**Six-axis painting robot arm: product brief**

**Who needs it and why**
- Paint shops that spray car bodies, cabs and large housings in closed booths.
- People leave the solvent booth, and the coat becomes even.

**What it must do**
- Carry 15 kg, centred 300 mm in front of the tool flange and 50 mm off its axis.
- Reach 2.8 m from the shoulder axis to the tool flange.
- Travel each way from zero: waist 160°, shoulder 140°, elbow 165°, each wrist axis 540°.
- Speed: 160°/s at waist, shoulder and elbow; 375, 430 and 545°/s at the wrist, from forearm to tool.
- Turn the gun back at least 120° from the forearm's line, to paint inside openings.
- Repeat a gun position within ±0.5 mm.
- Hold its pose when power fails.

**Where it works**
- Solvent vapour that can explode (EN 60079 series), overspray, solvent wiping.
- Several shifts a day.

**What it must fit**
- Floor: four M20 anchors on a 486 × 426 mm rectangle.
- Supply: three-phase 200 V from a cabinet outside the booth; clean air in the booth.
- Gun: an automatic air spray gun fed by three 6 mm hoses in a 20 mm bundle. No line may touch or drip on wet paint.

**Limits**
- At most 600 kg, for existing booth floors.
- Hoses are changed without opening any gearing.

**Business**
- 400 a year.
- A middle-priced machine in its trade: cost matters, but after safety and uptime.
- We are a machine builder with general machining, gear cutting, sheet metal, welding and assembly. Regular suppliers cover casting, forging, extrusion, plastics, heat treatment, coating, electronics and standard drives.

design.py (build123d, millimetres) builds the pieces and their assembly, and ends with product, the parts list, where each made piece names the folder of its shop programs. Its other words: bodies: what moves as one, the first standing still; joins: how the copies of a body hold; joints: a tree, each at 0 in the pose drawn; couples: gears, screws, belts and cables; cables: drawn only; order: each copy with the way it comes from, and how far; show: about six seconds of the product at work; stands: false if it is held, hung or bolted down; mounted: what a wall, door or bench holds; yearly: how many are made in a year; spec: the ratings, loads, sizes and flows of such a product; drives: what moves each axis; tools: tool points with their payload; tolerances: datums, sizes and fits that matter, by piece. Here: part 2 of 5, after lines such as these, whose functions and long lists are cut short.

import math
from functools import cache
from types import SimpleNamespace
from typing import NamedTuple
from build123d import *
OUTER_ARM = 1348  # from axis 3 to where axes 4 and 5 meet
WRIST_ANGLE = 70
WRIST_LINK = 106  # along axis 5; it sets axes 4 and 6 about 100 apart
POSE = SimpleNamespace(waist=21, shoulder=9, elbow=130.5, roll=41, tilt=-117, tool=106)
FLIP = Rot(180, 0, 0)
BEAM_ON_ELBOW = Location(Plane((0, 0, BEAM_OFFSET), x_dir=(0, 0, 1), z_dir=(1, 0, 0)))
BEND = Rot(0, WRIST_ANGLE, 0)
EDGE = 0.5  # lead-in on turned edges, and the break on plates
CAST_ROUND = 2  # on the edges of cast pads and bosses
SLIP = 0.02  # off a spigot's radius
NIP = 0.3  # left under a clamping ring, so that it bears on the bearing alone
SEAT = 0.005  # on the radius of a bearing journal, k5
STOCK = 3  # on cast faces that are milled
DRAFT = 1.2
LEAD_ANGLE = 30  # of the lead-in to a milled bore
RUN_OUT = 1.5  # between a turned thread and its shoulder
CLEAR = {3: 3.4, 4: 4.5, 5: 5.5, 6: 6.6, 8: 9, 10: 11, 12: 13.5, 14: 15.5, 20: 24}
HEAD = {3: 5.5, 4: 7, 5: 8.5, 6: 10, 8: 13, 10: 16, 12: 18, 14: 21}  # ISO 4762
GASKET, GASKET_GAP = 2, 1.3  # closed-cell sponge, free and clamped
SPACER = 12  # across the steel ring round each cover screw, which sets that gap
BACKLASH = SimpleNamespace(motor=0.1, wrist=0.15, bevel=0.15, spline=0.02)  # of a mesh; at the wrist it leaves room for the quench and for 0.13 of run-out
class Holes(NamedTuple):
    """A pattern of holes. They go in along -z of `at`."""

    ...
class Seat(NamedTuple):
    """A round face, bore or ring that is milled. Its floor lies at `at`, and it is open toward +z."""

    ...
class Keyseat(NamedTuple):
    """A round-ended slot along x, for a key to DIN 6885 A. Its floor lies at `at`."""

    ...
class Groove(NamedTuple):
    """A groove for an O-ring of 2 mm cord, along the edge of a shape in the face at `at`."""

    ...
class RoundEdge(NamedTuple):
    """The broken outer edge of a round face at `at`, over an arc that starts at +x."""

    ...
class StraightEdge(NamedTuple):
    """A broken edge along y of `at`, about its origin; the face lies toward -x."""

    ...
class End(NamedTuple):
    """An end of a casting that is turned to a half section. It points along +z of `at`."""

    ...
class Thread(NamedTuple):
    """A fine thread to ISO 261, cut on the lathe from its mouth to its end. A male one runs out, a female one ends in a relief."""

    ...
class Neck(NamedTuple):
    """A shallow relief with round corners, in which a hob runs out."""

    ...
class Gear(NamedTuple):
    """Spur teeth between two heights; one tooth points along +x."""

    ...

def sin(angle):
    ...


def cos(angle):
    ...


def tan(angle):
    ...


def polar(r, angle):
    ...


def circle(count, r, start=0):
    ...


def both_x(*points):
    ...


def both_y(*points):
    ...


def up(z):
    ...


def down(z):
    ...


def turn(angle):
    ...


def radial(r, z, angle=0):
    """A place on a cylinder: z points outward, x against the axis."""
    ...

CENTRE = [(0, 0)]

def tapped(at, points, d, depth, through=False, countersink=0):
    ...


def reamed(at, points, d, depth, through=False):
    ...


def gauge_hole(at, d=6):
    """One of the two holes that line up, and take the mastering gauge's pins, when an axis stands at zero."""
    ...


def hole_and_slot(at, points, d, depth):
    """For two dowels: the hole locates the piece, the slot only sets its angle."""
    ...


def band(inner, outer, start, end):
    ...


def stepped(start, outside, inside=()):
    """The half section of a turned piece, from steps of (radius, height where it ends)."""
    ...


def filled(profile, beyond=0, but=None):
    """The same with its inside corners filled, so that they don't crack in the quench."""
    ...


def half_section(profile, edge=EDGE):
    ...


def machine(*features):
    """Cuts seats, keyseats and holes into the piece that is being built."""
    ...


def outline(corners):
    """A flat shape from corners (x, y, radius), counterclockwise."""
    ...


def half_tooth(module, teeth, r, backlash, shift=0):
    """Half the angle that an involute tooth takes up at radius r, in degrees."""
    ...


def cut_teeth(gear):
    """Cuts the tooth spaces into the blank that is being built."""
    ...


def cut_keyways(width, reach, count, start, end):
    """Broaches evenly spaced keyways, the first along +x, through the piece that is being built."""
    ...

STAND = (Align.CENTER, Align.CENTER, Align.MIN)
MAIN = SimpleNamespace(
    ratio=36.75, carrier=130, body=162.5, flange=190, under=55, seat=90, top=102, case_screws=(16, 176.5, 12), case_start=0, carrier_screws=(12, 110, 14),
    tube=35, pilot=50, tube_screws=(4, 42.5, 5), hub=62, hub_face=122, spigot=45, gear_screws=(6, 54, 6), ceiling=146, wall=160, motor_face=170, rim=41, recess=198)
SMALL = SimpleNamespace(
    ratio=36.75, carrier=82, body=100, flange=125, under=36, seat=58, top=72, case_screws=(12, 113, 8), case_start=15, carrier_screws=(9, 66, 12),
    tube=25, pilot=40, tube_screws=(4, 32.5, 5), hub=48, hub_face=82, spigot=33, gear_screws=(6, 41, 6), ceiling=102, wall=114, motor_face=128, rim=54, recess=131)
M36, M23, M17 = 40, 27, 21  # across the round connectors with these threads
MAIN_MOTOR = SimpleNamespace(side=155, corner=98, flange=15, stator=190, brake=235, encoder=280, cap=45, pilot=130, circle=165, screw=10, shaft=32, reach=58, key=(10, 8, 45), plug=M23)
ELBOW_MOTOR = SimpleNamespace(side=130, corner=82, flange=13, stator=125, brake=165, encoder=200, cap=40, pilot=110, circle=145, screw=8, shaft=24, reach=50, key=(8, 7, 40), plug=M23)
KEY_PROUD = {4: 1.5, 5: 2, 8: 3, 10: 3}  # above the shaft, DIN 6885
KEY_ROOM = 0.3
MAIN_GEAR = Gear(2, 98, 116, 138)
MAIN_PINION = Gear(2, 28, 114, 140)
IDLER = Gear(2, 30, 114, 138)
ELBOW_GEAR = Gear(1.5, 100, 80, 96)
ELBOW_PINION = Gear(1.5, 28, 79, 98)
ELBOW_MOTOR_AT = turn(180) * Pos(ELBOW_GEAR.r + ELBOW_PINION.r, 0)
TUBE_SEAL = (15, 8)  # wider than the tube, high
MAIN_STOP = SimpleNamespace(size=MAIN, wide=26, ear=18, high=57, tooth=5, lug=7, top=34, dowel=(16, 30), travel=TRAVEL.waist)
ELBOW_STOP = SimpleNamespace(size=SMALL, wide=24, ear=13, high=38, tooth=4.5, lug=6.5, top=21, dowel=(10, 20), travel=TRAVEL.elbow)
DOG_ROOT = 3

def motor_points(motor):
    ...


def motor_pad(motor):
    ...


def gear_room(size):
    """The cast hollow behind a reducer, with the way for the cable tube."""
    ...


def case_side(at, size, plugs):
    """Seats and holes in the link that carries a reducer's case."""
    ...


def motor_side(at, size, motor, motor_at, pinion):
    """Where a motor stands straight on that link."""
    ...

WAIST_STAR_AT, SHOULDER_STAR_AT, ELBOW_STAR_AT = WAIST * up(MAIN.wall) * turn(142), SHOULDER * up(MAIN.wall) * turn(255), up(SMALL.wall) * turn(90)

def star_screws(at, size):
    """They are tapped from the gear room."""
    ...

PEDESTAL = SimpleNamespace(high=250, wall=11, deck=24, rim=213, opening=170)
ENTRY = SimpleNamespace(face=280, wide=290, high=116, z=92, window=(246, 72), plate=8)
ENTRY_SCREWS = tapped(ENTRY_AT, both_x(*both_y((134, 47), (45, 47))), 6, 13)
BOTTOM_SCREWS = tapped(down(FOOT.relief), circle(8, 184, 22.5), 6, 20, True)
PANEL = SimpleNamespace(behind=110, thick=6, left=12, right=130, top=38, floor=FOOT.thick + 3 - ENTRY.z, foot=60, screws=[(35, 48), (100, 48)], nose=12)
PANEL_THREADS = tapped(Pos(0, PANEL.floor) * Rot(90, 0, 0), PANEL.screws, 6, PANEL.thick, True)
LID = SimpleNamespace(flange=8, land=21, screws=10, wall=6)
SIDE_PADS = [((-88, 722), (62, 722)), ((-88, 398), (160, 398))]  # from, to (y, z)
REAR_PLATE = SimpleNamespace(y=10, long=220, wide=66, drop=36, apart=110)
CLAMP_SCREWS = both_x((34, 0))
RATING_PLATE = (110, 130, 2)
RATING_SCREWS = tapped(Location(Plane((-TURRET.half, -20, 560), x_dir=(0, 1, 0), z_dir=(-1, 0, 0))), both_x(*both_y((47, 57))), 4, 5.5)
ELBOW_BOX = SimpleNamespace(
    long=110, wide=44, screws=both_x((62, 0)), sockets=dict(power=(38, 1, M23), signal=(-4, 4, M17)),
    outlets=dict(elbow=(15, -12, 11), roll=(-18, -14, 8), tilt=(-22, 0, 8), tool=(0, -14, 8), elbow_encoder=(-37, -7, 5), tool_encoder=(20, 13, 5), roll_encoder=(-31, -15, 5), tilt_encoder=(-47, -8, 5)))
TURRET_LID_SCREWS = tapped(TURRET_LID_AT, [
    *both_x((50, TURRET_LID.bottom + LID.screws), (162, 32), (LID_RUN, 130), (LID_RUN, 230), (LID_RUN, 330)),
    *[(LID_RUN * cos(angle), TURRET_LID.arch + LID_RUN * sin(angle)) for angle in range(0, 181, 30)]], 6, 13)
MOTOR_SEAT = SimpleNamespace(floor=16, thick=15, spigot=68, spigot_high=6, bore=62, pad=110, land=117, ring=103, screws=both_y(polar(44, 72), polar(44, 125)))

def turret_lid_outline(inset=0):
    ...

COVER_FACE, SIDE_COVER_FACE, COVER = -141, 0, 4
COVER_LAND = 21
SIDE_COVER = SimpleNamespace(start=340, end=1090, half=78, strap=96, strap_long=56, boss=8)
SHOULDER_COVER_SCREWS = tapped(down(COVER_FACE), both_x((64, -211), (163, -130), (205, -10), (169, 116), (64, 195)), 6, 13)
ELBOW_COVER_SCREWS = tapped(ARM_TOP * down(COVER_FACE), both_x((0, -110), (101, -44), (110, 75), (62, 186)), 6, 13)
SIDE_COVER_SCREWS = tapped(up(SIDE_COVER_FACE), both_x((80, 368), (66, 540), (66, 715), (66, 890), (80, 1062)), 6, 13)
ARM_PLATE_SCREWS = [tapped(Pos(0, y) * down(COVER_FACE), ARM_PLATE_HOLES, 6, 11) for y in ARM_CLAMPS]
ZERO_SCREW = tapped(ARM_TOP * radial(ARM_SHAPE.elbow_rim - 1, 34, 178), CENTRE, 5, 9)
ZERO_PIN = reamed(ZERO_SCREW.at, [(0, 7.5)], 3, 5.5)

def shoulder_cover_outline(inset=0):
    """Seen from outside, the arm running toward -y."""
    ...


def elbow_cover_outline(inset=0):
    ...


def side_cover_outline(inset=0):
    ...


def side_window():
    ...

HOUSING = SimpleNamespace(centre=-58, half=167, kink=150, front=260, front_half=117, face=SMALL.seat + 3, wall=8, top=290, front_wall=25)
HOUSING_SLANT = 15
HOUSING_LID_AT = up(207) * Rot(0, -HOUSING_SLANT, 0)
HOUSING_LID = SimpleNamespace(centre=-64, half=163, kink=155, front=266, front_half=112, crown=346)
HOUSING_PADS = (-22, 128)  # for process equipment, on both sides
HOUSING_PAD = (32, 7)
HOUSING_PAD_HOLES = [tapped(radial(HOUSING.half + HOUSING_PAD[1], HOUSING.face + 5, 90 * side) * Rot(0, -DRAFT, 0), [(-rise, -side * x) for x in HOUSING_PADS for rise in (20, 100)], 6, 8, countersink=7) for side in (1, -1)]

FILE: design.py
HOUSING_PAD_EDGES = [StraightEdge(at * turn(90 * side) * Pos(HOUSING.half + HOUSING_PAD[1] - (at.position.Z - HOUSING.face - 5) * tan(DRAFT), 0), HOUSING_PAD[0] + 6, 1.5)
                     for at in (HOUSING_LID_AT * Pos(x / cos(HOUSING_SLANT), 0) for x in HOUSING_PADS) for side in (1, -1)]
ELBOW_JUNCTION_AT = Pos(-34, 116, SMALL.wall)
ELBOW_PLUGS = [polar(86, 285), polar(86, 0)]
ZERO_MARK = SimpleNamespace(r=161, angle=-46, size=14, long=22, high=12)
ZERO_BLOCK_SCREW = tapped(turn(ZERO_MARK.angle) * Pos(ZERO_MARK.r, 0) * down(HOUSING.face), CENTRE, 5, HOUSING.wall + 1.5, True)
ZERO_BLOCK_PIN = reamed(ZERO_BLOCK_SCREW.at, ZERO_PIN.points, 3, 4.5)
HOUSING_LID_SCREWS = tapped(HOUSING_LID_AT, [
    *both_y((45, HOUSING_LID.half - LID.screws), (150, HOUSING_LID.half - LID.screws - 1), (245, 109), (HOUSING_LID.front - LID.screws, 0)),
    *[(HOUSING_LID.centre + x, y) for x, y in (polar(HOUSING_LID.half - LID.screws, angle) for angle in range(90, 271, 45))]], 6, 13)
BEAM_SCREWS = tapped(BEAM_ON_ELBOW * up(HOUSING.front), both_y((-62, 0), (-62, 94), (58, 94), (96, 60)), 8, 17)
BEAM_DOWELS = reamed(BEAM_SCREWS.at, [(-62, 48), (78, -78)], 8, 12)
DRIVE_WINDOW = [(-35, -105, 10), (35, -105, 10), (35, -35, 10), (113, -35, 10), (113, 35, 10), (35, 35, 10), (35, 105, 10), (-35, 105, 10)]
HOUSING_CUTS = [
    Seat(down(SMALL.seat), 306, STOCK + 1, 2 * SMALL.body - 12),
    *case_side(Pos(), SMALL, [(x, -y) for x, y in ELBOW_PLUGS]),
    *motor_side(Pos(), SMALL, ELBOW_MOTOR, ELBOW_MOTOR_AT, ELBOW_PINION),
    star_screws(ELBOW_STAR_AT, SMALL),
    *[Keyseat(Pos(x, y, SMALL.wall - 2.5), 130, 68, 4) for x, y in both_y((82, 72))],  # room under the tilt and tool motors
    tapped(ELBOW_JUNCTION_AT, ELBOW_BOX.screws, 5, 10),
    ZERO_BLOCK_SCREW, ZERO_BLOCK_PIN, HOUSING_LID_SCREWS, BEAM_SCREWS, BEAM_DOWELS,
    StraightEdge(Pos(HOUSING.front, 0) * down(HOUSING.face), 2 * HOUSING.front_half),
    StraightEdge(HOUSING_LID_AT * Pos(HOUSING.front / cos(HOUSING_SLANT), 0), 2 * HOUSING.front_half), *HOUSING_PAD_EDGES,
]


def housing_outline(s, inset=0, stock=0):
    half, front = s.half - inset, s.front - inset + stock
    slope = (s.half - s.front_half) / (s.front - s.kink)
    kink = s.kink - inset * slope / 2
    front_half = half - slope * (front - kink)
    with BuildSketch() as shape:
        add(outline([(s.centre, -half, 0), (kink, -half, 80 - inset), (front, -front_half, 8 + inset), (front, front_half, 8 + inset), (kink, half, 80 - inset), (s.centre, half, 0)]))
        with Locations((s.centre, 0)):
            Circle(half)
    return shape.sketch


@cache
def housing_skin():
    """The outside, before the slanted face is taken off."""
    with BuildPart() as skin:
        extrude(up(HOUSING.face) * housing_outline(HOUSING, stock=6), HOUSING.top - HOUSING.face, taper=DRAFT)
        fillet(skin.edges().group_by(Axis.Z)[0], 5)
        for x in HOUSING_PADS:
            with BuildSketch(Plane.XY.offset(HOUSING.face + 5)) as pad:
                with Locations((x, 0)):
                    RectangleRounded(HOUSING_PAD[0] + 6, 2 * (HOUSING.half + HOUSING_PAD[1]), 6)
            extrude(amount=HOUSING.top - HOUSING.face - 5, taper=DRAFT)
            extrude(pad.sketch, -CAST_ROUND, taper=45)
        with Locations(down(HOUSING.face)):  # seat of the reducer and track of the seal
            Cone(151, 149, HOUSING.face - SMALL.seat + STOCK, align=STAND)
    return skin.part


@cache
def housing_room():
    floor = HOUSING.face + HOUSING.wall + 1
    with BuildPart() as room:
        extrude(up(floor) * housing_outline(HOUSING, HOUSING.wall, HOUSING.wall - HOUSING.front_wall), HOUSING.top - floor, taper=DRAFT)
        fillet(room.edges().group_by(Axis.Z)[0], 5)
        split(bisect_by=Plane(HOUSING_LID_AT).offset(-19), keep=Keep.BOTTOM)
        extrude(HOUSING_LID_AT * up(STOCK + 1) * housing_outline(HOUSING_LID, LID.land + 1), -25)
        with Locations(up(HOUSING.face)):  # the elbow's gear case, the motor's pad and the junction box's shelf
            Cylinder(SMALL.flange + 1, SMALL.wall - HOUSING.face, align=STAND, mode=Mode.SUBTRACT)
        with Locations(ELBOW_MOTOR_AT * up(SMALL.ceiling)):
            Cylinder(motor_pad(ELBOW_MOTOR), SMALL.motor_face + STOCK - SMALL.ceiling, align=STAND, mode=Mode.SUBTRACT)
        with Locations(ELBOW_JUNCTION_AT * Pos(0, 16) * FLIP):
            Box(ELBOW_BOX.long + 32, 84, 16, align=STAND, mode=Mode.SUBTRACT)
        revolve(half_section(gear_room(SMALL), 0))
        extrude(BEAM_SCREWS.at * up(1) * outline(DRIVE_WINDOW), -HOUSING.front_wall - 11)
    return room.part


def make_elbow_housing():
    with BuildPart() as housing:
        add(housing_skin())
        split(bisect_by=Plane(HOUSING_LID_AT), keep=Keep.BOTTOM)
        add(housing_room(), mode=Mode.SUBTRACT)
        split(bisect_by=Plane(BEAM_SCREWS.at), keep=Keep.BOTTOM)
        machine(*HOUSING_CUTS, *HOUSING_PAD_HOLES)
    return housing.part


HOUSING_COVER_HOLES = Holes(HOUSING_LID_AT * FLIP, HOUSING_LID_SCREWS.points, CLEAR[6], LID.flange + 1)


def housing_dome(inset):
    with BuildPart() as dome:
        extrude(up(-STOCK) * housing_outline(HOUSING_LID, LID.land + inset), 230, taper=5)
        split(bisect_by=Plane(HOUSING_LID_AT.inverse() * up(HOUSING_LID.crown - inset)), keep=Keep.BOTTOM)
        fillet(max(dome.faces(), key=lambda face: face.normal_at().Z).edges(), 20 - inset)
    return dome.part


@cache
def housing_cover_skin():
    with BuildPart() as skin:
        extrude(up(-STOCK) * housing_outline(HOUSING_LID), LID.flange + STOCK, taper=3)
        add(housing_dome(0))
    return skin.part


def make_housing_cover():
    with BuildPart() as cover:
        add(HOUSING_LID_AT * housing_cover_skin())
        add(HOUSING_LID_AT * housing_dome(LID.wall - 1), mode=Mode.SUBTRACT)
        split(bisect_by=Plane(HOUSING_LID_AT), keep=Keep.TOP)
        machine(HOUSING_COVER_HOLES)
    return cover.part


# ---------------------------------------------------------------- Flat covers and gaskets
def flat(shape, thick, screws, window=None):
    """A cover or, with a window, its gasket, whose holes take the spacers."""
    with BuildPart() as plate:
        with BuildSketch():
            add(shape)
            if window:
                add(window, mode=Mode.SUBTRACT)
            with Locations(*screws.points):
                Circle((SPACER + 0.5 if window else CLEAR[screws.d]) / 2, mode=Mode.SUBTRACT)
        extrude(amount=thick)
    return plate.part


def arm_cover(shape, screws):
    with BuildPart() as cover:
        add(flat(shape, COVER, screws))
        chamfer(cover.faces().sort_by(Axis.Z)[-1].outer_wire().edges(), EDGE)
    return cover.part


def disc(r):
    with BuildSketch() as shape:
        Circle(r)
    return shape.sketch


def oblong(length, width, corner):
    with BuildSketch() as shape:
        RectangleRounded(length, width, corner)
    return shape.sketch


def make_shoulder_cover():
    return arm_cover(shoulder_cover_outline(), SHOULDER_COVER_SCREWS)


def make_shoulder_gasket():
    return flat(shoulder_cover_outline(1), GASKET, SHOULDER_COVER_SCREWS, shoulder_cover_outline(COVER_LAND))


def make_elbow_cover():
    return arm_cover(elbow_cover_outline(), ELBOW_COVER_SCREWS)


def make_elbow_gasket():
    return flat(elbow_cover_outline(1), GASKET, ELBOW_COVER_SCREWS, elbow_cover_outline(COVER_LAND))


def make_side_cover():
    return arm_cover(side_cover_outline(), SIDE_COVER_SCREWS)


def make_side_strap():
    return flat(oblong(2 * SIDE_COVER.strap, SIDE_COVER.strap_long, 8), COVER, SIDE_COVER_SCREWS._replace(points=[(x, 0) for x, _ in SIDE_COVER_SCREWS.points[:2]]))


def make_rating_plate():
    return flat(oblong(*RATING_PLATE[:2], 5), RATING_PLATE[2], RATING_SCREWS)


def make_side_gasket():
    return flat(side_cover_outline(1), GASKET, SIDE_COVER_SCREWS, side_window())


def make_turret_gasket():
    return flat(turret_lid_outline(1), GASKET, TURRET_LID_SCREWS, turret_lid_outline(LID.land + 1))


def make_housing_gasket():
    return flat(housing_outline(HOUSING_LID, 1), GASKET, HOUSING_LID_SCREWS, housing_outline(HOUSING_LID, LID.land + 1))


BOTTOM_PLATE = (196, 3)  # radius, thickness


def make_bottom_plate():
    return flat(disc(BOTTOM_PLATE[0]), BOTTOM_PLATE[1], BOTTOM_SCREWS)


def make_bottom_gasket():
    return flat(disc(BOTTOM_PLATE[0] - 1), GASKET, BOTTOM_SCREWS, disc(PEDESTAL.opening + 1))


# Ports of the entry plate
MAIN_PORT, POWER_PORT, SIGNAL_PORT, LOOP_PORT, EARTH_PORT, AIR_PORT, SWITCH_PORT, BOND_PORT = (tapped(up(ENTRY.plate), [point], d, ENTRY.plate, True) for point, d in (
    ((103, -12), 32), ((64, 16), 25), ((32, -16), 20), ((-2, -26), 10), ((22, 24), 6), ((-22, 4), 20), ((-58, -14), 10), ((-56, 24), 6)))
BOARD = SimpleNamespace(long=40, wide=58, thick=1.6, x=-99, holes=both_x(*both_y((15.5, 24.5))), spacer=8, sockets=[(-12, 0), *both_y((12, -10))])
BOARD_POSTS = tapped(Pos(BOARD.x, 0, ENTRY.plate), BOARD.holes, 3, ENTRY.plate, True)
ENTRY_PORTS = [MAIN_PORT, POWER_PORT, SIGNAL_PORT, LOOP_PORT, EARTH_PORT, AIR_PORT, SWITCH_PORT, BOND_PORT, BOARD_POSTS]


def make_entry_plate():
    with BuildPart() as plate:
        add(flat(oblong(ENTRY.wide, ENTRY.high, 6), ENTRY.plate, ENTRY_SCREWS))
        machine(*ENTRY_PORTS)
    return plate.part


BASE_SOCKETS = {"main": (*MAIN_PORT.points[0], M36), "arm": (*POWER_PORT.points[0], M23), "feed": (*SIGNAL_PORT.points[0], M17)}  # each in line with its gland
SOCKET_FLAT = 1  # keeps a socket from turning


def socket_holes():
    with BuildSketch() as holes:
        for x, y, d in BASE_SOCKETS.values():
            with Locations((x, y)):
                Circle(d / 2 + 0.2)
            with Locations((x, y + d / 2 + 0.2 - SOCKET_FLAT)):
                Rectangle(d / 2, 2 * SOCKET_FLAT, align=(Align.CENTER, Align.MIN), mode=Mode.SUBTRACT)
    return holes.sketch


def make_socket_bracket():
    t, floor = PANEL.thick, PANEL.floor
    section = outline([(floor, -t, 2 * t), (PANEL.top, -t, 0), (PANEL.top, 0, 0), (floor + t, 0, t), (floor + t, PANEL.foot, 0), (floor, PANEL.foot, 0)])
    with BuildPart() as bracket:
        extrude(Plane.YZ.offset(PANEL.left) * section, PANEL.right - PANEL.left)
        extrude(socket_holes(), -t, mode=Mode.SUBTRACT)
        machine(PANEL_THREADS)
    return bracket.part


def make_entry_gasket():
    return flat(oblong(ENTRY.wide - 2, ENTRY.high - 2, 5), GASKET, ENTRY_SCREWS, oblong(*ENTRY.window, 12))


def make_interlock_board():
    with BuildPart() as board:
        with BuildSketch():
            Rectangle(BOARD.long, BOARD.wide)
            with Locations(*BOARD.holes):
                Circle(1.6, mode=Mode.SUBTRACT)
        extrude(amount=BOARD.thick)
    return board.part


# ---------------------------------------------------------------- Gears, tubes and stops of the main axes
def turned(profile, *features, gear=None, keyway=None):
    with BuildPart() as piece:
        revolve(half_section(profile))
        if keyway:
            cut_keyways(*keyway, min(z for _, z in profile), max(z for _, z in profile))
        machine(*features)
        if gear:
            cut_teeth(gear)
    return piece.part


def keyway_in(bore, width, count=1):
    return width, bore / 2 + KEY_PROUD[width] + KEY_ROOM, count


def keyseat_on(r, z, key, angle=0):
    width, height, length = key
    return Keyseat(radial(r + KEY_PROUD[width] - height, z, angle), length, width, height)


WEB = 8


def wheel_section(size, gear):
    rim = gear.r - 5 * gear.module
    return filled(stepped(gear.start, [(gear.tip, gear.end)], [(rim, size.hub_face), (size.spigot, size.hub_face + WEB), (rim, gear.end)]))


def wheel_holes(size):
    return Holes(up(size.hub_face + WEB), circle(*size.gear_screws[:2]), CLEAR[6], WEB)


def pinion_section(size, motor, gear):
    return stepped(gear.start, [(gear.tip, gear.end), (math.floor(gear.r - 1.3 * gear.module), size.motor_face - 6)], [(motor.shaft / 2, size.motor_face - 6)])


def pinion_screw(size, motor, gear):
    hub = math.floor(gear.r - 1.3 * gear.module)
    return tapped(radial(hub, gear.end + 12, 180), CENTRE, 6, hub - motor.shaft / 2 + 1, True)


def make_main_gear():
    return turned(wheel_section(MAIN, MAIN_GEAR), wheel_holes(MAIN), gear=MAIN_GEAR)


def make_elbow_gear():
    return turned(wheel_section(SMALL, ELBOW_GEAR), wheel_holes(SMALL), gear=ELBOW_GEAR)


MAIN_DRIVE, ELBOW_DRIVE = (MAIN, MAIN_MOTOR, MAIN_PINION), (SMALL, ELBOW_MOTOR, ELBOW_PINION)


def make_main_pinion():
    return turned(pinion_section(*MAIN_DRIVE), pinion_screw(*MAIN_DRIVE), gear=MAIN_PINION, keyway=keyway_in(MAIN_MOTOR.shaft, MAIN_MOTOR.key[0]))


def make_elbow_pinion():
    return turned(pinion_section(*ELBOW_DRIVE), pinion_screw(*ELBOW_DRIVE), gear=ELBOW_PINION, keyway=keyway_in(ELBOW_MOTOR.shaft, ELBOW_MOTOR.key[0]))


MOTOR_SEAT_CUTS = [
    Seat(up(MOTOR_SEAT.thick - 5), MAIN_MOTOR.pilot, 5.5, fit=5),
    Seat(up(-MOTOR_SEAT.spigot_high - 0.5), MOTOR_SEAT.bore, MOTOR_SEAT.thick + MOTOR_SEAT.spigot_high - 4),
    tapped(up(MOTOR_SEAT.thick), motor_points(MAIN_MOTOR), MAIN_MOTOR.screw, MOTOR_SEAT.thick, True),
    MOTOR_SEAT_HOLES := Holes(up(MOTOR_SEAT.thick - 5), MOTOR_SEAT.screws, CLEAR[8], MOTOR_SEAT.thick - 5, counterbore=(15, 3.5)),
    MOTOR_SEAT_GROOVE := Groove(down(0), disc(MOTOR_SEAT.ring / 2)),
]


def make_waist_motor_seat():
    with BuildPart() as seat:
        extrude(motor_outline(MAIN_MOTOR, False), MOTOR_SEAT.thick)
        revolve(half_section(band(0, MOTOR_SEAT.spigot / 2 - SLIP / 2, -MOTOR_SEAT.spigot_high, 1)))
        machine(*MOTOR_SEAT_CUTS)
    return seat.part


B6202 = (15, 35, 11)  # bore, outside, width
IDLER_BORE = B6202[1] / 2 - SEAT  # N7, because the outer rings turn
IDLER_SECTION = stepped(IDLER.start, [(IDLER.tip, IDLER.end)], [(IDLER_BORE, IDLER.start + B6202[2]), (15.5, IDLER.end - B6202[2]), (IDLER_BORE, IDLER.end)])
AXLE_END = IDLER.start - 0.15  # the screw clamps the axle, not the bearings
IDLER_AXLE = stepped(AXLE_END, [(7.5 + SEAT, IDLER.end), (10, IDLER.end + 2), (22, MAIN.ceiling), (7.5 - SLIP, MAIN.ceiling + 4.5)], [(CLEAR[8] / 2, MAIN.ceiling + 4.5)])


def make_idler_gear():
    return turned(IDLER_SECTION, gear=IDLER)


def make_idler_axle():
    return turned(IDLER_AXLE)


TUBE_FLANGE = (-10, 6)  # it centres the link on the carrier


def tube_section(size):
    """Its nose is a cone that opens the seal's lip."""
    end = size.ceiling + TUBE_SEAL[1] + 3
    section = stepped(TUBE_FLANGE[0], [(size.pilot - SLIP, TUBE_FLANGE[1]), (size.tube, end)], [(size.tube - 4, end)])
    section[-2:-1] = [(size.tube, end - 4), (size.tube - 1.5, end)]
    return section


def tube_holes(size):
    return Holes(down(TUBE_FLANGE[0]), circle(*size.tube_screws[:2]), CLEAR[5], TUBE_FLANGE[1] - TUBE_FLANGE[0], counterbore=(9.5, 8))


def make_main_cable_tube():
    return turned(tube_section(MAIN), tube_holes(MAIN))


def make_elbow_cable_tube():
    return turned(tube_section(SMALL), tube_holes(SMALL))


def dog_axis(stop):
    """The joint's axis, seen from the dog's dowel."""
    return Pos(-stop.size.case_screws[1], 0)


def dog_outline(stop):
    count, r, _ = stop.size.case_screws
    with BuildSketch() as shape:
        with BuildLine(mode=Mode.PRIVATE) as middle:
            CenterArc(dog_axis(stop).position, r, -180 / count, 360 / count)
        SlotArc(middle.line.edge(), stop.wide)
    return shape.sketch


def dog_flanks(stop):
    """The feet of the tooth's two flanks; y points away from it."""
    return [dog_axis(stop) * turn(side * stop.tooth) * dog_axis(stop).inverse() * turn(90 - 90 * side) * up(stop.ear) for side in (1, -1)]


def dog_holes(stop):
    count, r, thread = stop.size.case_screws
    return Holes(dog_axis(stop) * up(stop.ear), both_y(polar(r, 180 / count)), CLEAR[thread], stop.ear, counterbore=(HEAD[thread] + 1, thread))


def dog_dowel(stop, at=FLIP):
    return reamed(at, CENTRE, stop.dowel[0], stop.dowel[1] / 2 + 0.5)


def stop_dog(stop):
    with BuildPart() as dog:
        extrude(dog_outline(stop), stop.high, dir=(0, 0, 1))
        for at in dog_flanks(stop):
            with BuildSketch(Plane(at * Location(Plane.YZ))):
                RectangleRounded(2 * stop.high, stop.high, DOG_ROOT, align=Align.MIN)
            extrude(amount=stop.wide, both=True, mode=Mode.SUBTRACT)
        machine(dog_holes(stop), dog_dowel(stop))
    return dog.part


def make_main_stop_dog():
    return stop_dog(MAIN_STOP)


def make_elbow_stop_dog():
    return stop_dog(ELBOW_STOP)


ZERO_PLATE = (18, 24, 5)
ZERO_PLATE_PIN = reamed(up(ZERO_PLATE[2]), ZERO_PIN.points, ZERO_PIN.d, ZERO_PLATE[2], True)
ZERO_BLOCK_HOLES = [Holes(up(ZERO_MARK.high), CENTRE, CLEAR[5], ZERO_MARK.high), reamed(up(ZERO_MARK.high), ZERO_PIN.points, ZERO_PIN.d, ZERO_MARK.high, True)]


def make_zero_plate():
    with BuildPart() as plate:
        add(flat(oblong(*ZERO_PLATE[:2], 2), ZERO_PLATE[2], ZERO_SCREW))
        machine(ZERO_PLATE_PIN)
    return plate.part


def make_zero_block():
    with BuildPart() as block:
        Box(ZERO_MARK.size, ZERO_MARK.long, ZERO_MARK.high, align=STAND)
        machine(*ZERO_BLOCK_HOLES)
    return block.part


# ---------------------------------------------------------------- Outer arm: z runs along axis 4, x away from the inner arm
PLATE, FLANGE = 16, 14
BEAM_START = HOUSING.front + PLATE + FLANGE
GEAR_CASE = SimpleNamespace(rear=-182, front=-52, rear_r=106, front_r=91, bore=82, wall=-124, wall_end=-100)  # counted from where axes 4 and 5 meet
BEAM_LENGTH = OUTER_ARM + GEAR_CASE.rear - FLANGE - BEAM_START
BEAM_FACE, BEAM_WALL = -35, 6
BEAM_SPIGOT = SimpleNamespace(high=3, play=0.3)
# The beam's root is a full-penetration butt weld (ISO 9692-3, single bevel of 60 degrees; TIG, AlMg5, ISO 10042 level B, each one tested by ultrasound).
# The bevel is on a neck of the rear flange, whose spigot backs the root all round; a 6 fillet caps it. The front flange takes a 6 fillet. The beads aren't drawn
WELD_NECK = SimpleNamespace(high=8, backing=10, way=24)
REAR_FLANGE_HIGH = FLANGE + WELD_NECK.high + WELD_NECK.backing
BEAM_HALF = [(99, 22, 14), (20, 98, 20), (BEAM_FACE, 98, 8), (BEAM_FACE, 40, 8), (34, 33, 30)]
BEAM_PORTS = [tapped(Location(Plane((BEAM_FACE, 0, 112 + 214 * k), x_dir=(0, 1, 0), z_dir=(-1, 0, 0))), both_x((70, 0)), 5, BEAM_WALL, True) for k in range(4)]
BEAM_CLAMP_SCREWS = tapped(radial(BEAM_HALF[0][0], 110), CLAMP_SCREWS, 5, BEAM_WALL, True)
# Ring gears and pinions of axes 4, 5 and 6
ROLL_GEAR, TILT_GEAR, TOOL_GEAR = (Gear(1.5, teeth, start, start + 12, BACKLASH.wrist) for teeth, start in ((84, -140), (75, -161), (70, -177)))
ROLL_PINION, TILT_PINION, TOOL_PINION = (gear._replace(teeth=teeth, start=gear.start - GEAR_CASE.rear - 1, end=gear.end - GEAR_CASE.rear + 1)
                                         for gear, teeth in ((ROLL_GEAR, 20), (TILT_GEAR, 21), (TOOL_GEAR, 26)))
NOSE_BEARING = (12, 19, 16)  # each pinion is straddled by its ball bearing and by this needle bearing in the gear case's inner wall
NOSE_START = GEAR_CASE.wall - GEAR_CASE.rear + 1
WRIST_STAGES = ((ROLL_GEAR, ROLL_PINION, 0), (TILT_GEAR, TILT_PINION, 90), (TOOL_GEAR, TOOL_PINION, 270))
SHAFTS = [polar(gear.r + pinion.r, bearing) for gear, pinion, bearing in WRIST_STAGES]
GEARBOX = SimpleNamespace(ratio=16, r=31, round=50, long=75, pilot=40, screws=circle(4, 26, 45))
FLANGE_SHAPE = [(-82, -114, 8), (126, -114, 8), (126, 114, 8), (-82, 114, 8)]
GEARBOX_HOLES = Holes(down(0), [(x + a, y + b) for x, y in SHAFTS for a, b in GEARBOX.screws], CLEAR[5], PLATE)
# Each shaft's rear bearing is shut in by the motor plate; its front one floats, for the weld's scatter and the beam's growth
SHAFT_WAY, REAR_SEAT, FRONT_SEAT = 31, B6202[2] + 0.1, B6202[2] + 1

MOTOR_PLATE_CUTS = [
    *[seat for x, y in SHAFTS for seat in (Seat(Pos(x, y) * down(PLATE + 0.5), SHAFT_WAY, PLATE + 1), Seat(Pos(x, y) * down(5), GEARBOX.pilot, 5.5, fit=5))],
    GEARBOX_HOLES,
    GEARBOX_HEADS := Holes(up(PLATE), GEARBOX_HOLES.points, CLEAR[5], 9, through=False, counterbore=(9.5, 8)),
    Holes(down(0), BEAM_SCREWS.points, CLEAR[8], PLATE),
    *hole_and_slot(down(0), [(x, -y) for x, y in BEAM_DOWELS.points], 8, PLATE),
    PLATE_GROOVE := Groove(down(0), offset(outline(DRIVE_WINDOW), 4.5)),
]
REAR_FLANGE_CUTS = [
    *[seat for x, y in SHAFTS for seat in (Seat(Pos(x, y) * down(REAR_FLANGE_HIGH + 0.5), WELD_NECK.way, REAR_FLANGE_HIGH + 1), Seat(Pos(x, y) * down(REAR_SEAT + 1), SHAFT_WAY, REAR_SEAT + 1.5),
                                           Seat(Pos(x, y) * down(REAR_SEAT), B6202[1], REAR_SEAT + 0.5, fit=REAR_SEAT))],
    Holes(down(0), BEAM_SCREWS.points, CLEAR[8], FLANGE),
    *hole_and_slot(down(0), [(x, -y) for x, y in BEAM_DOWELS.points], 8, FLANGE),
]
WRIST_SCREWS = tapped(down(GEAR_CASE.rear), both_y(polar(97, 45), polar(97, 122), polar(97, 150)), 6, 14)
WRIST_DOWELS = reamed(down(GEAR_CASE.rear), [polar(97, 136), polar(97, -36)], 6, 10)
SLEEVE_SEAL = (60, 70, 7)  # it shuts the wrist's gear room round the hose way
FRONT_FLANGE_CUTS = [
    Seat(up(-0.5), SLEEVE_SEAL[0] + 3, FLANGE + 1),
    Seat(up(FLANGE - SLEEVE_SEAL[2]), SLEEVE_SEAL[1], SLEEVE_SEAL[2] + 0.5, fit=SLEEVE_SEAL[2]),
    *[seat for x, y in SHAFTS for seat in (Seat(Pos(x, y, -BEAM_SPIGOT.high - 0.5), SHAFT_WAY, FLANGE + BEAM_SPIGOT.high + 1), Seat(Pos(x, y, FLANGE - FRONT_SEAT), B6202[1], FRONT_SEAT + 0.5, fit=FRONT_SEAT))],
    Holes(up(FLANGE), WRIST_SCREWS.points, CLEAR[6], FLANGE),
    *hole_and_slot(up(FLANGE), [(x, -y) for x, y in WRIST_DOWELS.points], 6, FLANGE),
]


def beam_section():
    with BuildSketch() as section:
        add(outline(BEAM_HALF + [(x, -y, r) for x, y, r in BEAM_HALF[::-1]]))
        offset(amount=-BEAM_WALL, mode=Mode.SUBTRACT)
    return section.sketch


def beam_hollow(grow=-BEAM_SPIGOT.play):
    with BuildSketch() as shape:
        add(Face(beam_section().face().outer_wire()))
        offset(amount=grow - BEAM_WALL)
    return shape.sketch


def beam_spigot():
    """A low boss on the front flange fits the beam's hollow, and centres and clocks it for welding."""
    with BuildSketch() as shape:
        add(beam_hollow())
        with Locations(SHAFTS[0]):
            Rectangle(SHAFT_WAY, 4 * SHAFT_WAY, align=(Align.MIN, Align.CENTER), mode=Mode.SUBTRACT)
    return shape.sketch


def weld_neck_outline(z):
    return beam_hollow(BEAM_WALL - BEAM_SPIGOT.play - z * tan(LEAD_ANGLE))


def make_beam():
    with BuildPart() as beam:
        extrude(up(WELD_NECK.high) * beam_section(), BEAM_LENGTH - WELD_NECK.high)
        machine(*BEAM_PORTS, BEAM_CLAMP_SCREWS)
    return beam.part


def make_motor_plate():
    with BuildPart() as plate:
        extrude(outline(FLANGE_SHAPE), PLATE)
        chamfer(plate.edges().filter_by(Plane.XY), EDGE)
        machine(*MOTOR_PLATE_CUTS)
    return plate.part


def make_rear_flange():
    with BuildPart() as flange:
        extrude(outline([(x - math.copysign(3, x), y - math.copysign(3, y), r) for x, y, r in FLANGE_SHAPE]), FLANGE)
        chamfer(flange.edges().filter_by(Plane.XY), EDGE)
        loft([up(FLANGE + z) * weld_neck_outline(z) for z in (0, WELD_NECK.high)], ruled=True)
        extrude(up(FLANGE + WELD_NECK.high) * beam_hollow(), WELD_NECK.backing, dir=(0, 0, 1))
        machine(*REAR_FLANGE_CUTS)
    return flange.part


def make_front_flange():
    with BuildPart() as flange:
        extrude(disc(GEAR_CASE.rear_r + 1), FLANGE)
        chamfer(flange.edges().filter_by(GeomType.CIRCLE), EDGE)
        extrude(beam_spigot(), BEAM_SPIGOT.high, dir=(0, 0, -1))
        machine(*FRONT_FLANGE_CUTS)
    return flange.part


# Drive shafts. Splines carry the torque: JIS D 2001, 14 x 26 x 0.5, 20 degrees; their roots have the hob's full depth
# Each end is pressed into the tube on a land, 0.012 to 0.03 tight, with retaining compound in its spline
SPLINE = Gear(0.5, 26, 0, 0, BACKLASH.spline, shift=0.8)
SPLINE_TIP, SPLINE_BORE, SPLINE_ROOT, SPLINE_NECK = 6.95, 6.5, 7.08, Neck(6.2, 0, 10)  # radii; the root is the hub's
DRIVE_TUBE = SimpleNamespace(d=20, wall=3.5, socket=42, land=14, tight=0.02, long=BEAM_LENGTH + 2 * (FLANGE - B6202[2]))
JOURNAL, SHANK = B6202[2] + DRIVE_TUBE.land, B6202[2] + DRIVE_TUBE.socket
TUBE_SOCKETS = [reamed(at, CENTRE, B6202[0] - DRIVE_TUBE.tight, DRIVE_TUBE.land + 8) for at in (down(0), up(DRIVE_TUBE.long))]
TUBE_SPLINES = [(DRIVE_TUBE.land, DRIVE_TUBE.socket + 1), (DRIVE_TUBE.long - DRIVE_TUBE.socket - 1, DRIVE_TUBE.long - DRIVE_TUBE.land)]
STUB = SimpleNamespace(end=-36, shoulder=-4)
STUB_SECTION = stepped(STUB.end, [(SPLINE_TIP, STUB.shoulder), (7.5 + SEAT, JOURNAL), (SPLINE_TIP, SHANK)])
STUB_GROOVE = band(7.15, 8, -1.1, 0)  # DIN 471, 15 x 1


def splined_end(shoulder, tip):
    """The neck and the teeth of a shaft's end."""
    way = math.copysign(1, tip - shoulder)
    (low, high), (start, end) = sorted((shoulder, shoulder + way * SPLINE_NECK.end)), sorted((shoulder + way * (SPLINE_NECK.end - SPLINE_NECK.corner), tip))
    return SPLINE_NECK._replace(start=low, end=high), SPLINE._replace(start=start, end=end)


STUB_NECKS, STUB_SPLINES = zip(splined_end(STUB.shoulder, STUB.end), splined_end(JOURNAL, SHANK))
PINION_NECK, PINION_SPLINE = splined_end(-JOURNAL, -SHANK)


def spline_broach():
    """The corners of a splined bore."""
    flank = [(r, half_tooth(SPLINE.module, SPLINE.teeth, r, -SPLINE.backlash, SPLINE.shift)) for r in (SPLINE_BORE - 0.05, SPLINE_ROOT)]
    return [polar(r, 360 * k / SPLINE.teeth + side * half) for k in range(SPLINE.teeth) for side in (-1, 1) for r, half in flank[::-side]]


def cut_spline(start, end):
    """Broaches the bore of the piece that is being built."""
    add(Solid.extrude(Face(Wire.make_polygon([(x, y, start) for x, y in spline_broach()])), (0, 0, end - start)), mode=Mode.SUBTRACT)


def pinion_shaft_section(gear):
    nose = NOSE_BEARING[0] / 2
    steps = [(SPLINE_TIP, -JOURNAL), (7.5 + SEAT, 0), (10, gear.start), (gear.tip, gear.end), (nose + 0.7, NOSE_START - 1), (nose, NOSE_START + NOSE_BEARING[2])]
    return filled(stepped(-SHANK, steps), beyond=nose, but=7.5 + SEAT)


def make_drive_tube():
    with BuildPart() as tube:
        with BuildSketch():
            Circle(DRIVE_TUBE.d / 2)
            Circle(DRIVE_TUBE.d / 2 - DRIVE_TUBE.wall, mode=Mode.SUBTRACT)
        extrude(amount=DRIVE_TUBE.long)
        machine(*TUBE_SOCKETS)
        for start, end in TUBE_SPLINES:
            cut_spline(start, end)
    return tube.part


def make_drive_stub():
    with BuildPart() as stub:
        revolve(half_section(STUB_SECTION))
        revolve(half_section(STUB_GROOVE, 0), mode=Mode.SUBTRACT)
        machine(*STUB_NECKS)
        for spline in STUB_SPLINES:
            cut_teeth(spline)
    return stub.part


def pinion_shaft(gear):
    with BuildPart() as pinion:
        revolve(half_section(pinion_shaft_section(gear)))
        machine(PINION_NECK)
        cut_teeth(gear)
        cut_teeth(PINION_SPLINE)
    return pinion.part


def make_roll_pinion():
    return pinion_shaft(ROLL_PINION)


def make_tilt_pinion():
    return pinion_shaft(TILT_PINION)


def make_tool_pinion():
    return pinion_shaft(TOOL_PINION)


CLAMP_PLATE = 6
PLATE_THREADS = tapped(up(CLAMP_PLATE), CLAMP_SCREWS, 5, CLAMP_PLATE, True)


def make_arm_clamp_plate():
    with BuildPart() as plate:
        add(flat(oblong(216, 40, 3), CLAMP_PLATE, ARM_PLATE_SCREWS[0]))
        machine(PLATE_THREADS)
    return plate.part


REAR_PLATE_SCREWS = Holes(up(CLAMP_PLATE), [(y - REAR_PLATE.y, -REAR_PLATE.drop) for y, _ in SIDE_PADS[0]], 6, CLAMP_PLATE)
REAR_PLATE_THREADS = PLATE_THREADS._replace(points=both_x(*[(REAR_PLATE.apart / 2 + x, y) for x, y in CLAMP_SCREWS]))


def make_turret_clamp_plate():
    with BuildPart() as plate:
        add(flat(Pos(0, -REAR_PLATE.drop / 2) * oblong(REAR_PLATE.long, REAR_PLATE.wide, 3), CLAMP_PLATE, REAR_PLATE_SCREWS))
        machine(REAR_PLATE_THREADS)
    return plate.part


def make_beam_clamp_plate():
    with BuildPart() as plate:
        add(flat(oblong(172, 36, 3), CLAMP_PLATE, BEAM_PORTS[0]))
        machine(PLATE_THREADS)
    return plate.part


# ---------------------------------------------------------------- Wrist: heights count from where two axes meet
BORE = 26
ROLL_BEARING, TILT_BEARING, TOOL_BEARING = (120, 150, 16), (90, 115, 13), (60, 90, 13)
OUTER_SLEEVE_BEARING, INNER_SLEEVE_BEARING = (80, 100, 10), (60, 78, 10)  # 6816 and 6812
CONE = (180 - WRIST_ANGLE) / 2
# Each bevel ring is the nut of its shaft: centred on the journal, it clamps a shim and the bearing's inner ring against a shoulder.
# The shim, 0.3 to 0.7, sets 0.12 to 0.18 of backlash at the tightest tooth. Large rings are tightened to 400 N m and small ones to 200, on their teeth,
# and on until four of their tapped holes meet holes of the shaft: the two counts make a vernier, with steps of 3.2 and 4.5 degrees (0.009 along the axis).
# Four dog-point screws lock the ring there; they are screwed home, eased by a quarter turn, and come out again for service.
# The small rings go on with a low-strength thread sealant, as their threads part the grease from the hose way
LARGE_BEVEL = SimpleNamespace(module=3, teeth=32, face=9, bore=38, journal=45, thread=(86, 1), lip=38, end=38.5, pilot=43.8, back=48, hub=49.3, shim=97, shaft_holes=28)
SMALL_BEVEL = SimpleNamespace(module=3, teeth=24, face=8, bore=27, journal=30, thread=(59, 0.75), lip=29, end=29.2, pilot=34.4, back=38, hub=35, shim=66, shaft_holes=20)
LOCK = SimpleNamespace(screws=4, ring_holes=16, thread=4, long=8, dog=(2.5, 2), hole=3, blind=1.75, eased=0.2, short=0.6)  # ISO 4028; short: of the ring's pilot
SHIM = 0.5
BEARING_SHIM = (75, 85.9, SHIM - SLIP)  # sprung into the thread relief under a large ring's lip; chosen so that the sleeve bearing there has 0.01 to 0.03 of end play
LARGE_FACE, SMALL_FACE = LARGE_BEVEL.back + SHIM, SMALL_BEVEL.back + SHIM  # of the bearings behind the rings
LARGE_END, SMALL_END = LARGE_BEVEL.end, SMALL_BEVEL.end  # of the shafts in them
TILT_SHOULDER, TOOL_SHOULDER, SLEEVE_SHOULDER = LARGE_FACE + TILT_BEARING[2], SMALL_FACE + TOOL_BEARING[2], SMALL_FACE + INNER_SLEEVE_BEARING[2]
ROLL_SEAT = -70
ROLL_SHOULDER = ROLL_SEAT + ROLL_BEARING[2]
ROLL_SEAL, TILT_SEAL, TOOL_SEAL = (130, 140, 5), (100, 108, 4), (70, 78, 4)
SEAL_LIP = 1  # the shoulder that each seal is pressed against
RETAINER = 7
ROLL_BODY = SimpleNamespace(rear=45, rear_r=73, side=61, end=TILT_SHOULDER + RETAINER, side_r=70, bulge=18, room=62, way=50.5, spigot=(60, 57))
TILT_BODY = SimpleNamespace(rear=37, rear_r=57, side=51, end=53, side_r=57, bulge=14, room=48, way=38, spigot=(45, WRIST_LINK - LARGE_END))
WRIST_STOCK = 2.5


def screwed_end(bevel, at=lambda z: z):
    """The steps of a shaft's end under a bevel ring, from the journal on; `at` turns a distance from the cone's apex into a height."""
    return [(bevel.journal + SEAT, at(bevel.pilot + RUN_OUT)), (bevel.thread[0] / 2, at(bevel.end))]


def shaft_thread(bevel, at=lambda z: z):
    return Thread(*bevel.thread, at(bevel.end), at(bevel.pilot), True)


def ring_thread(bevel):
    return Thread(*bevel.thread, bevel.pilot, bevel.lip + RUN_OUT, False)


def behind(z):
    return -z


def far_end(z):
    return WRIST_LINK - z


def seal_seat(seal, face):
    return [(seal[1] / 2, face - SEAL_LIP), (seal[1] / 2 - 2, face)]


GEAR_CASE_SECTION = stepped(GEAR_CASE.rear, [(GEAR_CASE.rear_r, GEAR_CASE.rear + 8), (GEAR_CASE.front_r, GEAR_CASE.front)],
                            [(GEAR_CASE.bore, GEAR_CASE.wall), (60.5, GEAR_CASE.wall_end), (71, ROLL_SEAT), (ROLL_BEARING[1] / 2, GEAR_CASE.front)])
GEAR_CASE_SECTION[3] = (GEAR_CASE.front_r, GEAR_CASE.front - 2)  # its outside is a cone
FRONT_RING_SCREWS = tapped(up(GEAR_CASE.front), circle(16, 83, 15), 4, 10)
GREASE_ANGLE = 142
GREASE_PORT = tapped(radial(97.25, -104, GREASE_ANGLE) * Rot(0, -7.1, 0), CENTRE, 8, 19, True)
PINION_POCKETS = [Seat(Pos(*point) * down(GEAR_CASE.rear + pinion.end + 3), 2 * pinion.tip + 4, pinion.end + 4) for point, (_, pinion, _) in zip(SHAFTS, WRIST_STAGES)]
NOSE_SEATS = Holes(down(GEAR_CASE.wall), SHAFTS, NOSE_BEARING[1] - 0.02, NOSE_BEARING[2] + 1, "bore", False)  # tight, as they lie in aluminium


def gear_room_outline(grow):
    with BuildSketch() as shape:
        Circle(GEAR_CASE.bore + grow)
        for pocket in PINION_POCKETS:
            with Locations((pocket.at.position.X, -pocket.at.position.Y)):
                Circle(pocket.d / 2 + grow)
        fillet([corner for corner in shape.vertices() if abs(math.hypot(corner.X, corner.Y) - GEAR_CASE.bore - grow) < 0.01], 8)
    return shape.sketch


GEAR_CASE_CUTS = [
    *PINION_POCKETS, NOSE_SEATS, Holes(NOSE_SEATS.at, SHAFTS, NOSE_BEARING[0] + 2, NOSE_SEATS.depth + 2.5, through=False),
    Holes(NOSE_SEATS.at, [polar(75, -GREASE_ANGLE)], 12, GEAR_CASE.wall_end - GEAR_CASE.wall + 4, through=False),  # takes the grease to both sides of the wall
    CASE_GROOVE := Groove(down(GEAR_CASE.rear), gear_room_outline(4)),
    WRIST_SCREWS, WRIST_DOWELS, FRONT_RING_SCREWS,
]
FRONT_FACE = -ROLL_BODY.rear - 1
FRONT_RING = stepped(ROLL_SHOULDER, [(ROLL_BEARING[1] / 2 - SLIP, GEAR_CASE.front + NIP), (GEAR_CASE.front_r, FRONT_FACE)], seal_seat(ROLL_SEAL, FRONT_FACE))
FRONT_RING_HOLES = Holes(up(FRONT_FACE), FRONT_RING_SCREWS.points, CLEAR[4], 6, countersink=9)
ROLL_LUG = SimpleNamespace(angle=162, r=78, wide=14, long=12, proud=4.5)  # a pin through it enters the front ring when axis 4 stands at zero
FRONT_RING_GAUGE = reamed(up(FRONT_FACE), [polar(ROLL_LUG.r, ROLL_LUG.angle - 90)], 4, 6, True)
ROLL_TRACK = band(ROLL_BEARING[0] / 2, ROLL_SEAL[0] / 2, ROLL_SHOULDER, -ROLL_BODY.rear)
TILT_TRACK = band(TILT_BEARING[0] / 2 + SLIP, TILT_SEAL[0] / 2, TILT_SHOULDER, far_end(TILT_BODY.rear))

HUB_POINTS = circle(8, 55, 22.5)
HUB_FACE = -ROLL_BODY.spigot[1] - NIP
OUTER_SLEEVE_SEATS = (-68, -122)
HUB_BORE, HUB_CHAMFER = OUTER_SLEEVE_BEARING[1] / 2, 1.2
ROLL_HUB = stepped(ROLL_GEAR.end, [(59.5, ROLL_SEAT - 8), (64, ROLL_SEAT), (60 + SEAT, HUB_FACE)],
                   [(HUB_BORE, OUTER_SLEEVE_SEATS[1] + OUTER_SLEEVE_BEARING[2]), (47, OUTER_SLEEVE_SEATS[0]), (HUB_BORE, HUB_FACE)])
ROLL_HUB[:1] = [(HUB_BORE, ROLL_GEAR.end + HUB_CHAMFER), (HUB_BORE + HUB_CHAMFER, ROLL_GEAR.end)]  # clears the root of the roll gear's spigot
ROLL_HUB_HOLES = [Holes(at, HUB_POINTS, CLEAR[5], 36, through=False) for at in (up(HUB_FACE), down(ROLL_GEAR.end))]
ROLL_GEAR_SPIGOT = SimpleNamespace(r=HUB_BORE - SLIP, bore=48, end=ROLL_GEAR.end + 5)  # centres the gear in the hub's bearing bore
ROLL_GEAR_SECTION = filled(stepped(ROLL_GEAR.start, [(ROLL_GEAR.tip, ROLL_GEAR.end), (ROLL_GEAR_SPIGOT.r, ROLL_GEAR_SPIGOT.end)], [(ROLL_GEAR_SPIGOT.bore, ROLL_GEAR_SPIGOT.end)]))
ROLL_GEAR_HOLES = Holes(down(ROLL_GEAR.start), HUB_POINTS, CLEAR[5], ROLL_GEAR.end - ROLL_GEAR.start)
TILT_KEY, TOOL_KEY = (5, 5, 25), (4, 4, 14)  # the sleeves' thin walls take only shallow keys, so there are two and four
SLEEVE_END = GEAR_CASE.rear - SLEEVE_SEAL[2]
TILT_SLEEVE = stepped(TILT_GEAR.end + 0.4, [(40 + SEAT, OUTER_SLEEVE_SEATS[0] + OUTER_SLEEVE_BEARING[2]), (42.5, -54), (LARGE_BEVEL.shim / 2, -LARGE_FACE), *screwed_end(LARGE_BEVEL, behind)],
                      [(33, -54), (36.5, -SLEEVE_SHOULDER), (39, -LARGE_END)])
TILT_KEYSEATS = [keyseat_on(40, OUTER_SLEEVE_SEATS[1] - TILT_KEY[2] / 2 - 0.3, TILT_KEY, angle) for angle in (0, 180)]
TILT_GEAR_SECTION = stepped(TILT_GEAR.start, [(TILT_GEAR.tip, TILT_GEAR.end), (47, OUTER_SLEEVE_SEATS[1] - 2), (43.5, OUTER_SLEEVE_SEATS[1])],
                            [(39, TILT_GEAR.start + INNER_SLEEVE_BEARING[2]), (36.5, TILT_GEAR.end), (40, OUTER_SLEEVE_SEATS[1])])
TOOL_SLEEVE = stepped(SLEEVE_END, [(30 + SEAT, -SLEEVE_SHOULDER - 4), (32, -SLEEVE_SHOULDER), *screwed_end(SMALL_BEVEL, behind)], [(BORE, -SMALL_END)])
TOOL_SLEEVE_GROOVE = band(28.5, 31, TOOL_GEAR.start - 2.15, TOOL_GEAR.start)  # DIN 471, 60 x 2
TOOL_KEYSEATS = [keyseat_on(30, (TOOL_GEAR.start + TILT_GEAR.start) / 2, TOOL_KEY, angle) for angle in (0, 90, 180, 270)]
TOOL_GEAR_SECTION = stepped(TOOL_GEAR.start, [(TOOL_GEAR.tip, TOOL_GEAR.end), (35, TILT_GEAR.start)], [(30 + SLIP, TILT_GEAR.start)])
TILT_KEYWAYS, TOOL_KEYWAYS = keyway_in(OUTER_SLEEVE_BEARING[0], TILT_KEY[0], len(TILT_KEYSEATS)), keyway_in(INNER_SLEEVE_BEARING[0], TOOL_KEY[0], len(TOOL_KEYSEATS))
FIRST_THREAD = (SMALL_BEVEL.thread[0] / 2, SMALL_BEVEL.pilot + RUN_OUT)  # the step of a shaft that begins in a small ring
IDLER_SLEEVE = stepped(SMALL_END, [FIRST_THREAD, (30 + SEAT, SLEEVE_SHOULDER), (32.5, far_end(SLEEVE_SHOULDER)), *screwed_end(SMALL_BEVEL, far_end)], [(BORE, far_end(SMALL_END))])
# The tilt retainer is a ring nut, which presses on the bearing's split outer ring all round; a pin spanner turns it from the side
RETAINER_THREAD = Thread(130, 1, RETAINER, 0, True)
TILT_RETAINER = stepped(0, [(RETAINER_THREAD.d / 2, RETAINER)], seal_seat(TILT_SEAL, RETAINER))
TILT_RETAINER_HOLES = Holes(up(RETAINER), circle(12, 60.5), 4, 4, through=False)
TOOL_RETAINER_CIRCLE = (12, 49.5)  # screws, radius
TOOL_RETAINER_SCREWS = tapped(BEND * up(TILT_BODY.end), circle(*TOOL_RETAINER_CIRCLE, POSE.tool + 15), 4, 8.5)
TOOL_RETAINER = stepped(0, [(TOOL_BEARING[1] / 2 - SLIP, TILT_BODY.end - TOOL_SHOULDER + NIP), (TILT_BODY.side_r, RETAINER)], seal_seat(TOOL_SEAL, RETAINER))
TOOL_RETAINER_HOLES = Holes(up(RETAINER), TOOL_RETAINER_SCREWS.points, CLEAR[4], RETAINER, countersink=9)
TOOL_FACE, TOOL_FLANGE_R, TOOL_CIRCLE_R = 70, 53, 44
TOOL_FLANGE = stepped(SMALL_END, [FIRST_THREAD, (30 + SEAT, TOOL_SHOULDER), (TOOL_SEAL[0] / 2, TOOL_SHOULDER + RETAINER + 1), (TOOL_FLANGE_R, TOOL_FACE)], [(BORE, TOOL_FACE - 4), (31, TOOL_FACE)])
TOOL_SCREWS = tapped(up(TOOL_FACE), circle(6, TOOL_CIRCLE_R), 6, 11, True)
TOOL_DOWEL = reamed(up(TOOL_FACE), [polar(TOOL_CIRCLE_R, 30)], 6, 7)  # on the screws' circle, clear of the extension's weld
TOOL_FLANGE_CUTS = [*[Seat(Pos(x, y, 59), 11, 11.5) for x, y in circle(*TOOL_RETAINER_CIRCLE, 15)], TOOL_SCREWS, TOOL_DOWEL]  # the scallops let the retainer's screws pass
TOOL_GAUGE = gauge_hole(radial(TOOL_FLANGE_R, TOOL_FACE - 5, 90), 3)


def lock_places(bevel, r, count):
    return [radial(r, bevel.pilot - LOCK.short, 45 + 360 * k / count) for k in range(count)]


def lock_threads(bevel):
    return [tapped(at, CENTRE, LOCK.thread, bevel.hub - bevel.thread[0] / 2 + 1, True) for at in lock_places(bevel, bevel.hub, LOCK.ring_holes)]


def lock_holes(bevel, ring=Pos()):
    """In a shaft, for the lock screws' dogs. The small shafts are the wall of the hose way, so theirs are blind and keep the grease in."""
    through = bevel is LARGE_BEVEL
    depth = bevel.thread[0] / 2 - bevel.bore + 1.5 if through else LOCK.blind
    return [Holes(ring * at, CENTRE, LOCK.hole, depth, through=through) for at in lock_places(bevel, bevel.thread[0] / 2, bevel.shaft_holes)]


def on_cone(along, above):
    """(r, z) of a point, from its distance along the pitch cone and its height above it."""
    return along * sin(CONE) + above * cos(CONE), along * cos(CONE) - above * sin(CONE)


def cone_length(bevel):
    return bevel.module * bevel.teeth / 2 / sin(CONE)


def bevel_section(bevel):
    heel = cone_length(bevel)
    tip = on_cone(heel, bevel.module)
    toe = tuple(v * (heel - bevel.face) / heel for v in tip)
    outside = max(bevel.hub, round(tip[0] - 0.4, 1))
    corner = (outside, tip[1] * outside / tip[0])
    back = [(outside, corner[1] + 0.8), (bevel.hub, corner[1] + 0.8 + (outside - bevel.hub) * tan(CONE))] if outside > bevel.hub else []
    nut = [(bevel.journal + SLIP, bevel.back), (bevel.journal + SLIP, bevel.pilot), (bevel.thread[0] / 2, bevel.pilot), (bevel.thread[0] / 2, bevel.lip)]
    return [toe, corner, *back, (bevel.hub, bevel.back), *nut, (bevel.bore, bevel.lip), (bevel.bore, toe[1] + (toe[0] - bevel.bore) * tan(CONE))]


def bevel_flank(bevel, above):
    """A point of a tooth space's flank at the heel: an involute on the back cone. The space lies about the xz plane."""
    teeth = bevel.teeth / cos(CONE)
    pitch = bevel.module * teeth / 2
    rise, across = polar(pitch + above, 180 / teeth - half_tooth(bevel.module, teeth, pitch + above, BACKLASH.bevel))
    x, z = on_cone(cone_length(bevel), rise - pitch)
    return Vector(x, across, z)


def bevel_ring(bevel):
    heel = cone_length(bevel)
    flank = [bevel_flank(bevel, k * bevel.module) for k in (-1.08, -0.8, -0.4, 0, 0.6, 1.2)]
    x, z = on_cone(heel, -1.25 * bevel.module)
    spaces = []
    for size in (0.74, 1.14):  # straight teeth: every section shrinks toward the apex
        left, right = [p * size for p in flank], [Vector(p.X, -p.Y, p.Z) * size for p in flank]
        spaces.append(Wire([Edge.make_spline(left), Edge.make_line(left[-1], right[-1]), Edge.make_spline(right[::-1]), Edge.make_three_point_arc(right[0], Vector(x, 0, z) * size, left[0])]))
    space = Solid.make_loft(spaces, ruled=True)
    with BuildPart() as ring:
        revolve(half_section(bevel_section(bevel)))
        machine(ring_thread(bevel), *lock_threads(bevel))
        add([space.moved(turn(360 * (k + 0.5) / bevel.teeth)) for k in range(bevel.teeth)], mode=Mode.SUBTRACT)
    return ring.part


def make_large_bevel_gear():
    return bevel_ring(LARGE_BEVEL)


def make_small_bevel_gear():
    return bevel_ring(SMALL_BEVEL)


def elbow_skin(body):
    """A wrist body: oval sections fan out about the inside of the bend."""
    rear, side = body.rear + WRIST_STOCK, body.side + WRIST_STOCK
    first, last = (side + rear * cos(WRIST_ANGLE)) / sin(WRIST_ANGLE), (rear + side * cos(WRIST_ANGLE)) / sin(WRIST_ANGLE)
    with BuildPart() as skin:
        for share in (k / 8 for k in range(9)):
            r, swell = body.rear_r + (body.side_r - body.rear_r) * share, body.bulge * sin(180 * share) / 2
            with BuildSketch(Plane(Pos(first, 0, -rear) * Rot(0, WRIST_ANGLE * share, 0) * Pos(-first - (last - first) * share - swell, 0))):
                Ellipse(r + swell + 0.1, r)
        loft()
        extrude(skin.faces().filter_by(GeomType.PLANE).sort_by(Axis.X)[-1], body.end - body.side)
        with Locations(down(-body.rear)):
            Cylinder(body.spigot[0] + WRIST_STOCK, body.spigot[1] + WRIST_STOCK - body.rear, align=STAND)
        with Locations(down(-rear)):
            Cone(body.rear_r - 0.1, body.spigot[0], 4, align=STAND)
    return skin.part


def elbow_room(body):
    with BuildPart() as room:
        Sphere(body.room, rotation=(0, 0, 180))
        for at, length in ((FLIP, body.spigot[1]), (BEND, body.end)):
            with Locations(at * up(body.room / 2)):
                Cylinder(body.way - WRIST_STOCK, length + WRIST_STOCK + 1 - body.room / 2, align=STAND)
    return room.part


def roll_lug():
    with BuildPart() as lug:
        with BuildSketch(Plane(turn(ROLL_LUG.angle) * Pos(ROLL_LUG.r + ROLL_LUG.proud, 0, -ROLL_BODY.rear - WRIST_STOCK))):
            RectangleRounded(16, ROLL_LUG.wide, 3, align=(Align.MAX, Align.CENTER))
        extrude(amount=ROLL_LUG.long + WRIST_STOCK)
    return lug.part


ROLL_BODY_ENDS = [
    End(FLIP, stepped(33, [(88, ROLL_BODY.rear), (ROLL_BODY.spigot[0] - SLIP, ROLL_BODY.spigot[1])], [(ROLL_BODY.way, ROLL_BODY.spigot[1])])),
    End(BEND, stepped(33, [(75, ROLL_BODY.end)], [(ROLL_BODY.way, LARGE_FACE), (TILT_BEARING[1] / 2, TILT_SHOULDER - NIP), (RETAINER_THREAD.d / 2, ROLL_BODY.end)])),
]
TILT_BODY_END = End(FLIP, stepped(27, [(62, TILT_BODY.rear), *screwed_end(LARGE_BEVEL, far_end)], [(TILT_BODY.way, SMALL_FACE), (INNER_SLEEVE_BEARING[1] / 2, TILT_BODY.spigot[1])]))
TOOL_SEAT = TILT_BODY.end - SMALL_FACE
TILT_BODY_CUTS = [
    Seat(BEND * up(TILT_BODY.end), 2 * TILT_BODY.side_r + 8, WRIST_STOCK + 1, 2 * TILT_BODY.way - 10),
    Seat(BEND * up(SMALL_FACE), TOOL_BEARING[1], TOOL_SEAT + 0.5, fit=TOOL_SEAT),
    Seat(BEND * up(SMALL_FACE - TOOL_SEAT), TOOL_BEARING[1] - 10, TOOL_SEAT + 0.5),
    RoundEdge(BEND * up(TILT_BODY.end), 2 * TILT_BODY.side_r),
    TOOL_RETAINER_SCREWS,
]
ROLL_BODY_THREAD = RETAINER_THREAD._replace(mouth=ROLL_BODY.end, end=TILT_SHOULDER - NIP + RUN_OUT, male=False, at=BEND)
TILT_BODY_THREAD = shaft_thread(LARGE_BEVEL, far_end)._replace(at=FLIP)
ROLL_GREASE, TILT_GREASE = tapped(radial(76, -21, 149), CENTRE, 8, 19, True), tapped(radial(59.5, -17, 211), CENTRE, 8, 17, True)
ROLL_BODY_CUTS = [tapped(down(-ROLL_BODY.spigot[1]), HUB_POINTS, 5, 18.5), reamed(down(-ROLL_BODY.rear), [polar(ROLL_LUG.r, -ROLL_LUG.angle)], FRONT_RING_GAUGE.d, ROLL_LUG.long, True)]
ROLL_BODY_HOLES = [ROLL_GREASE, gauge_hole(BEND * radial(ROLL_BODY.side_r, 56, 90), 3)]
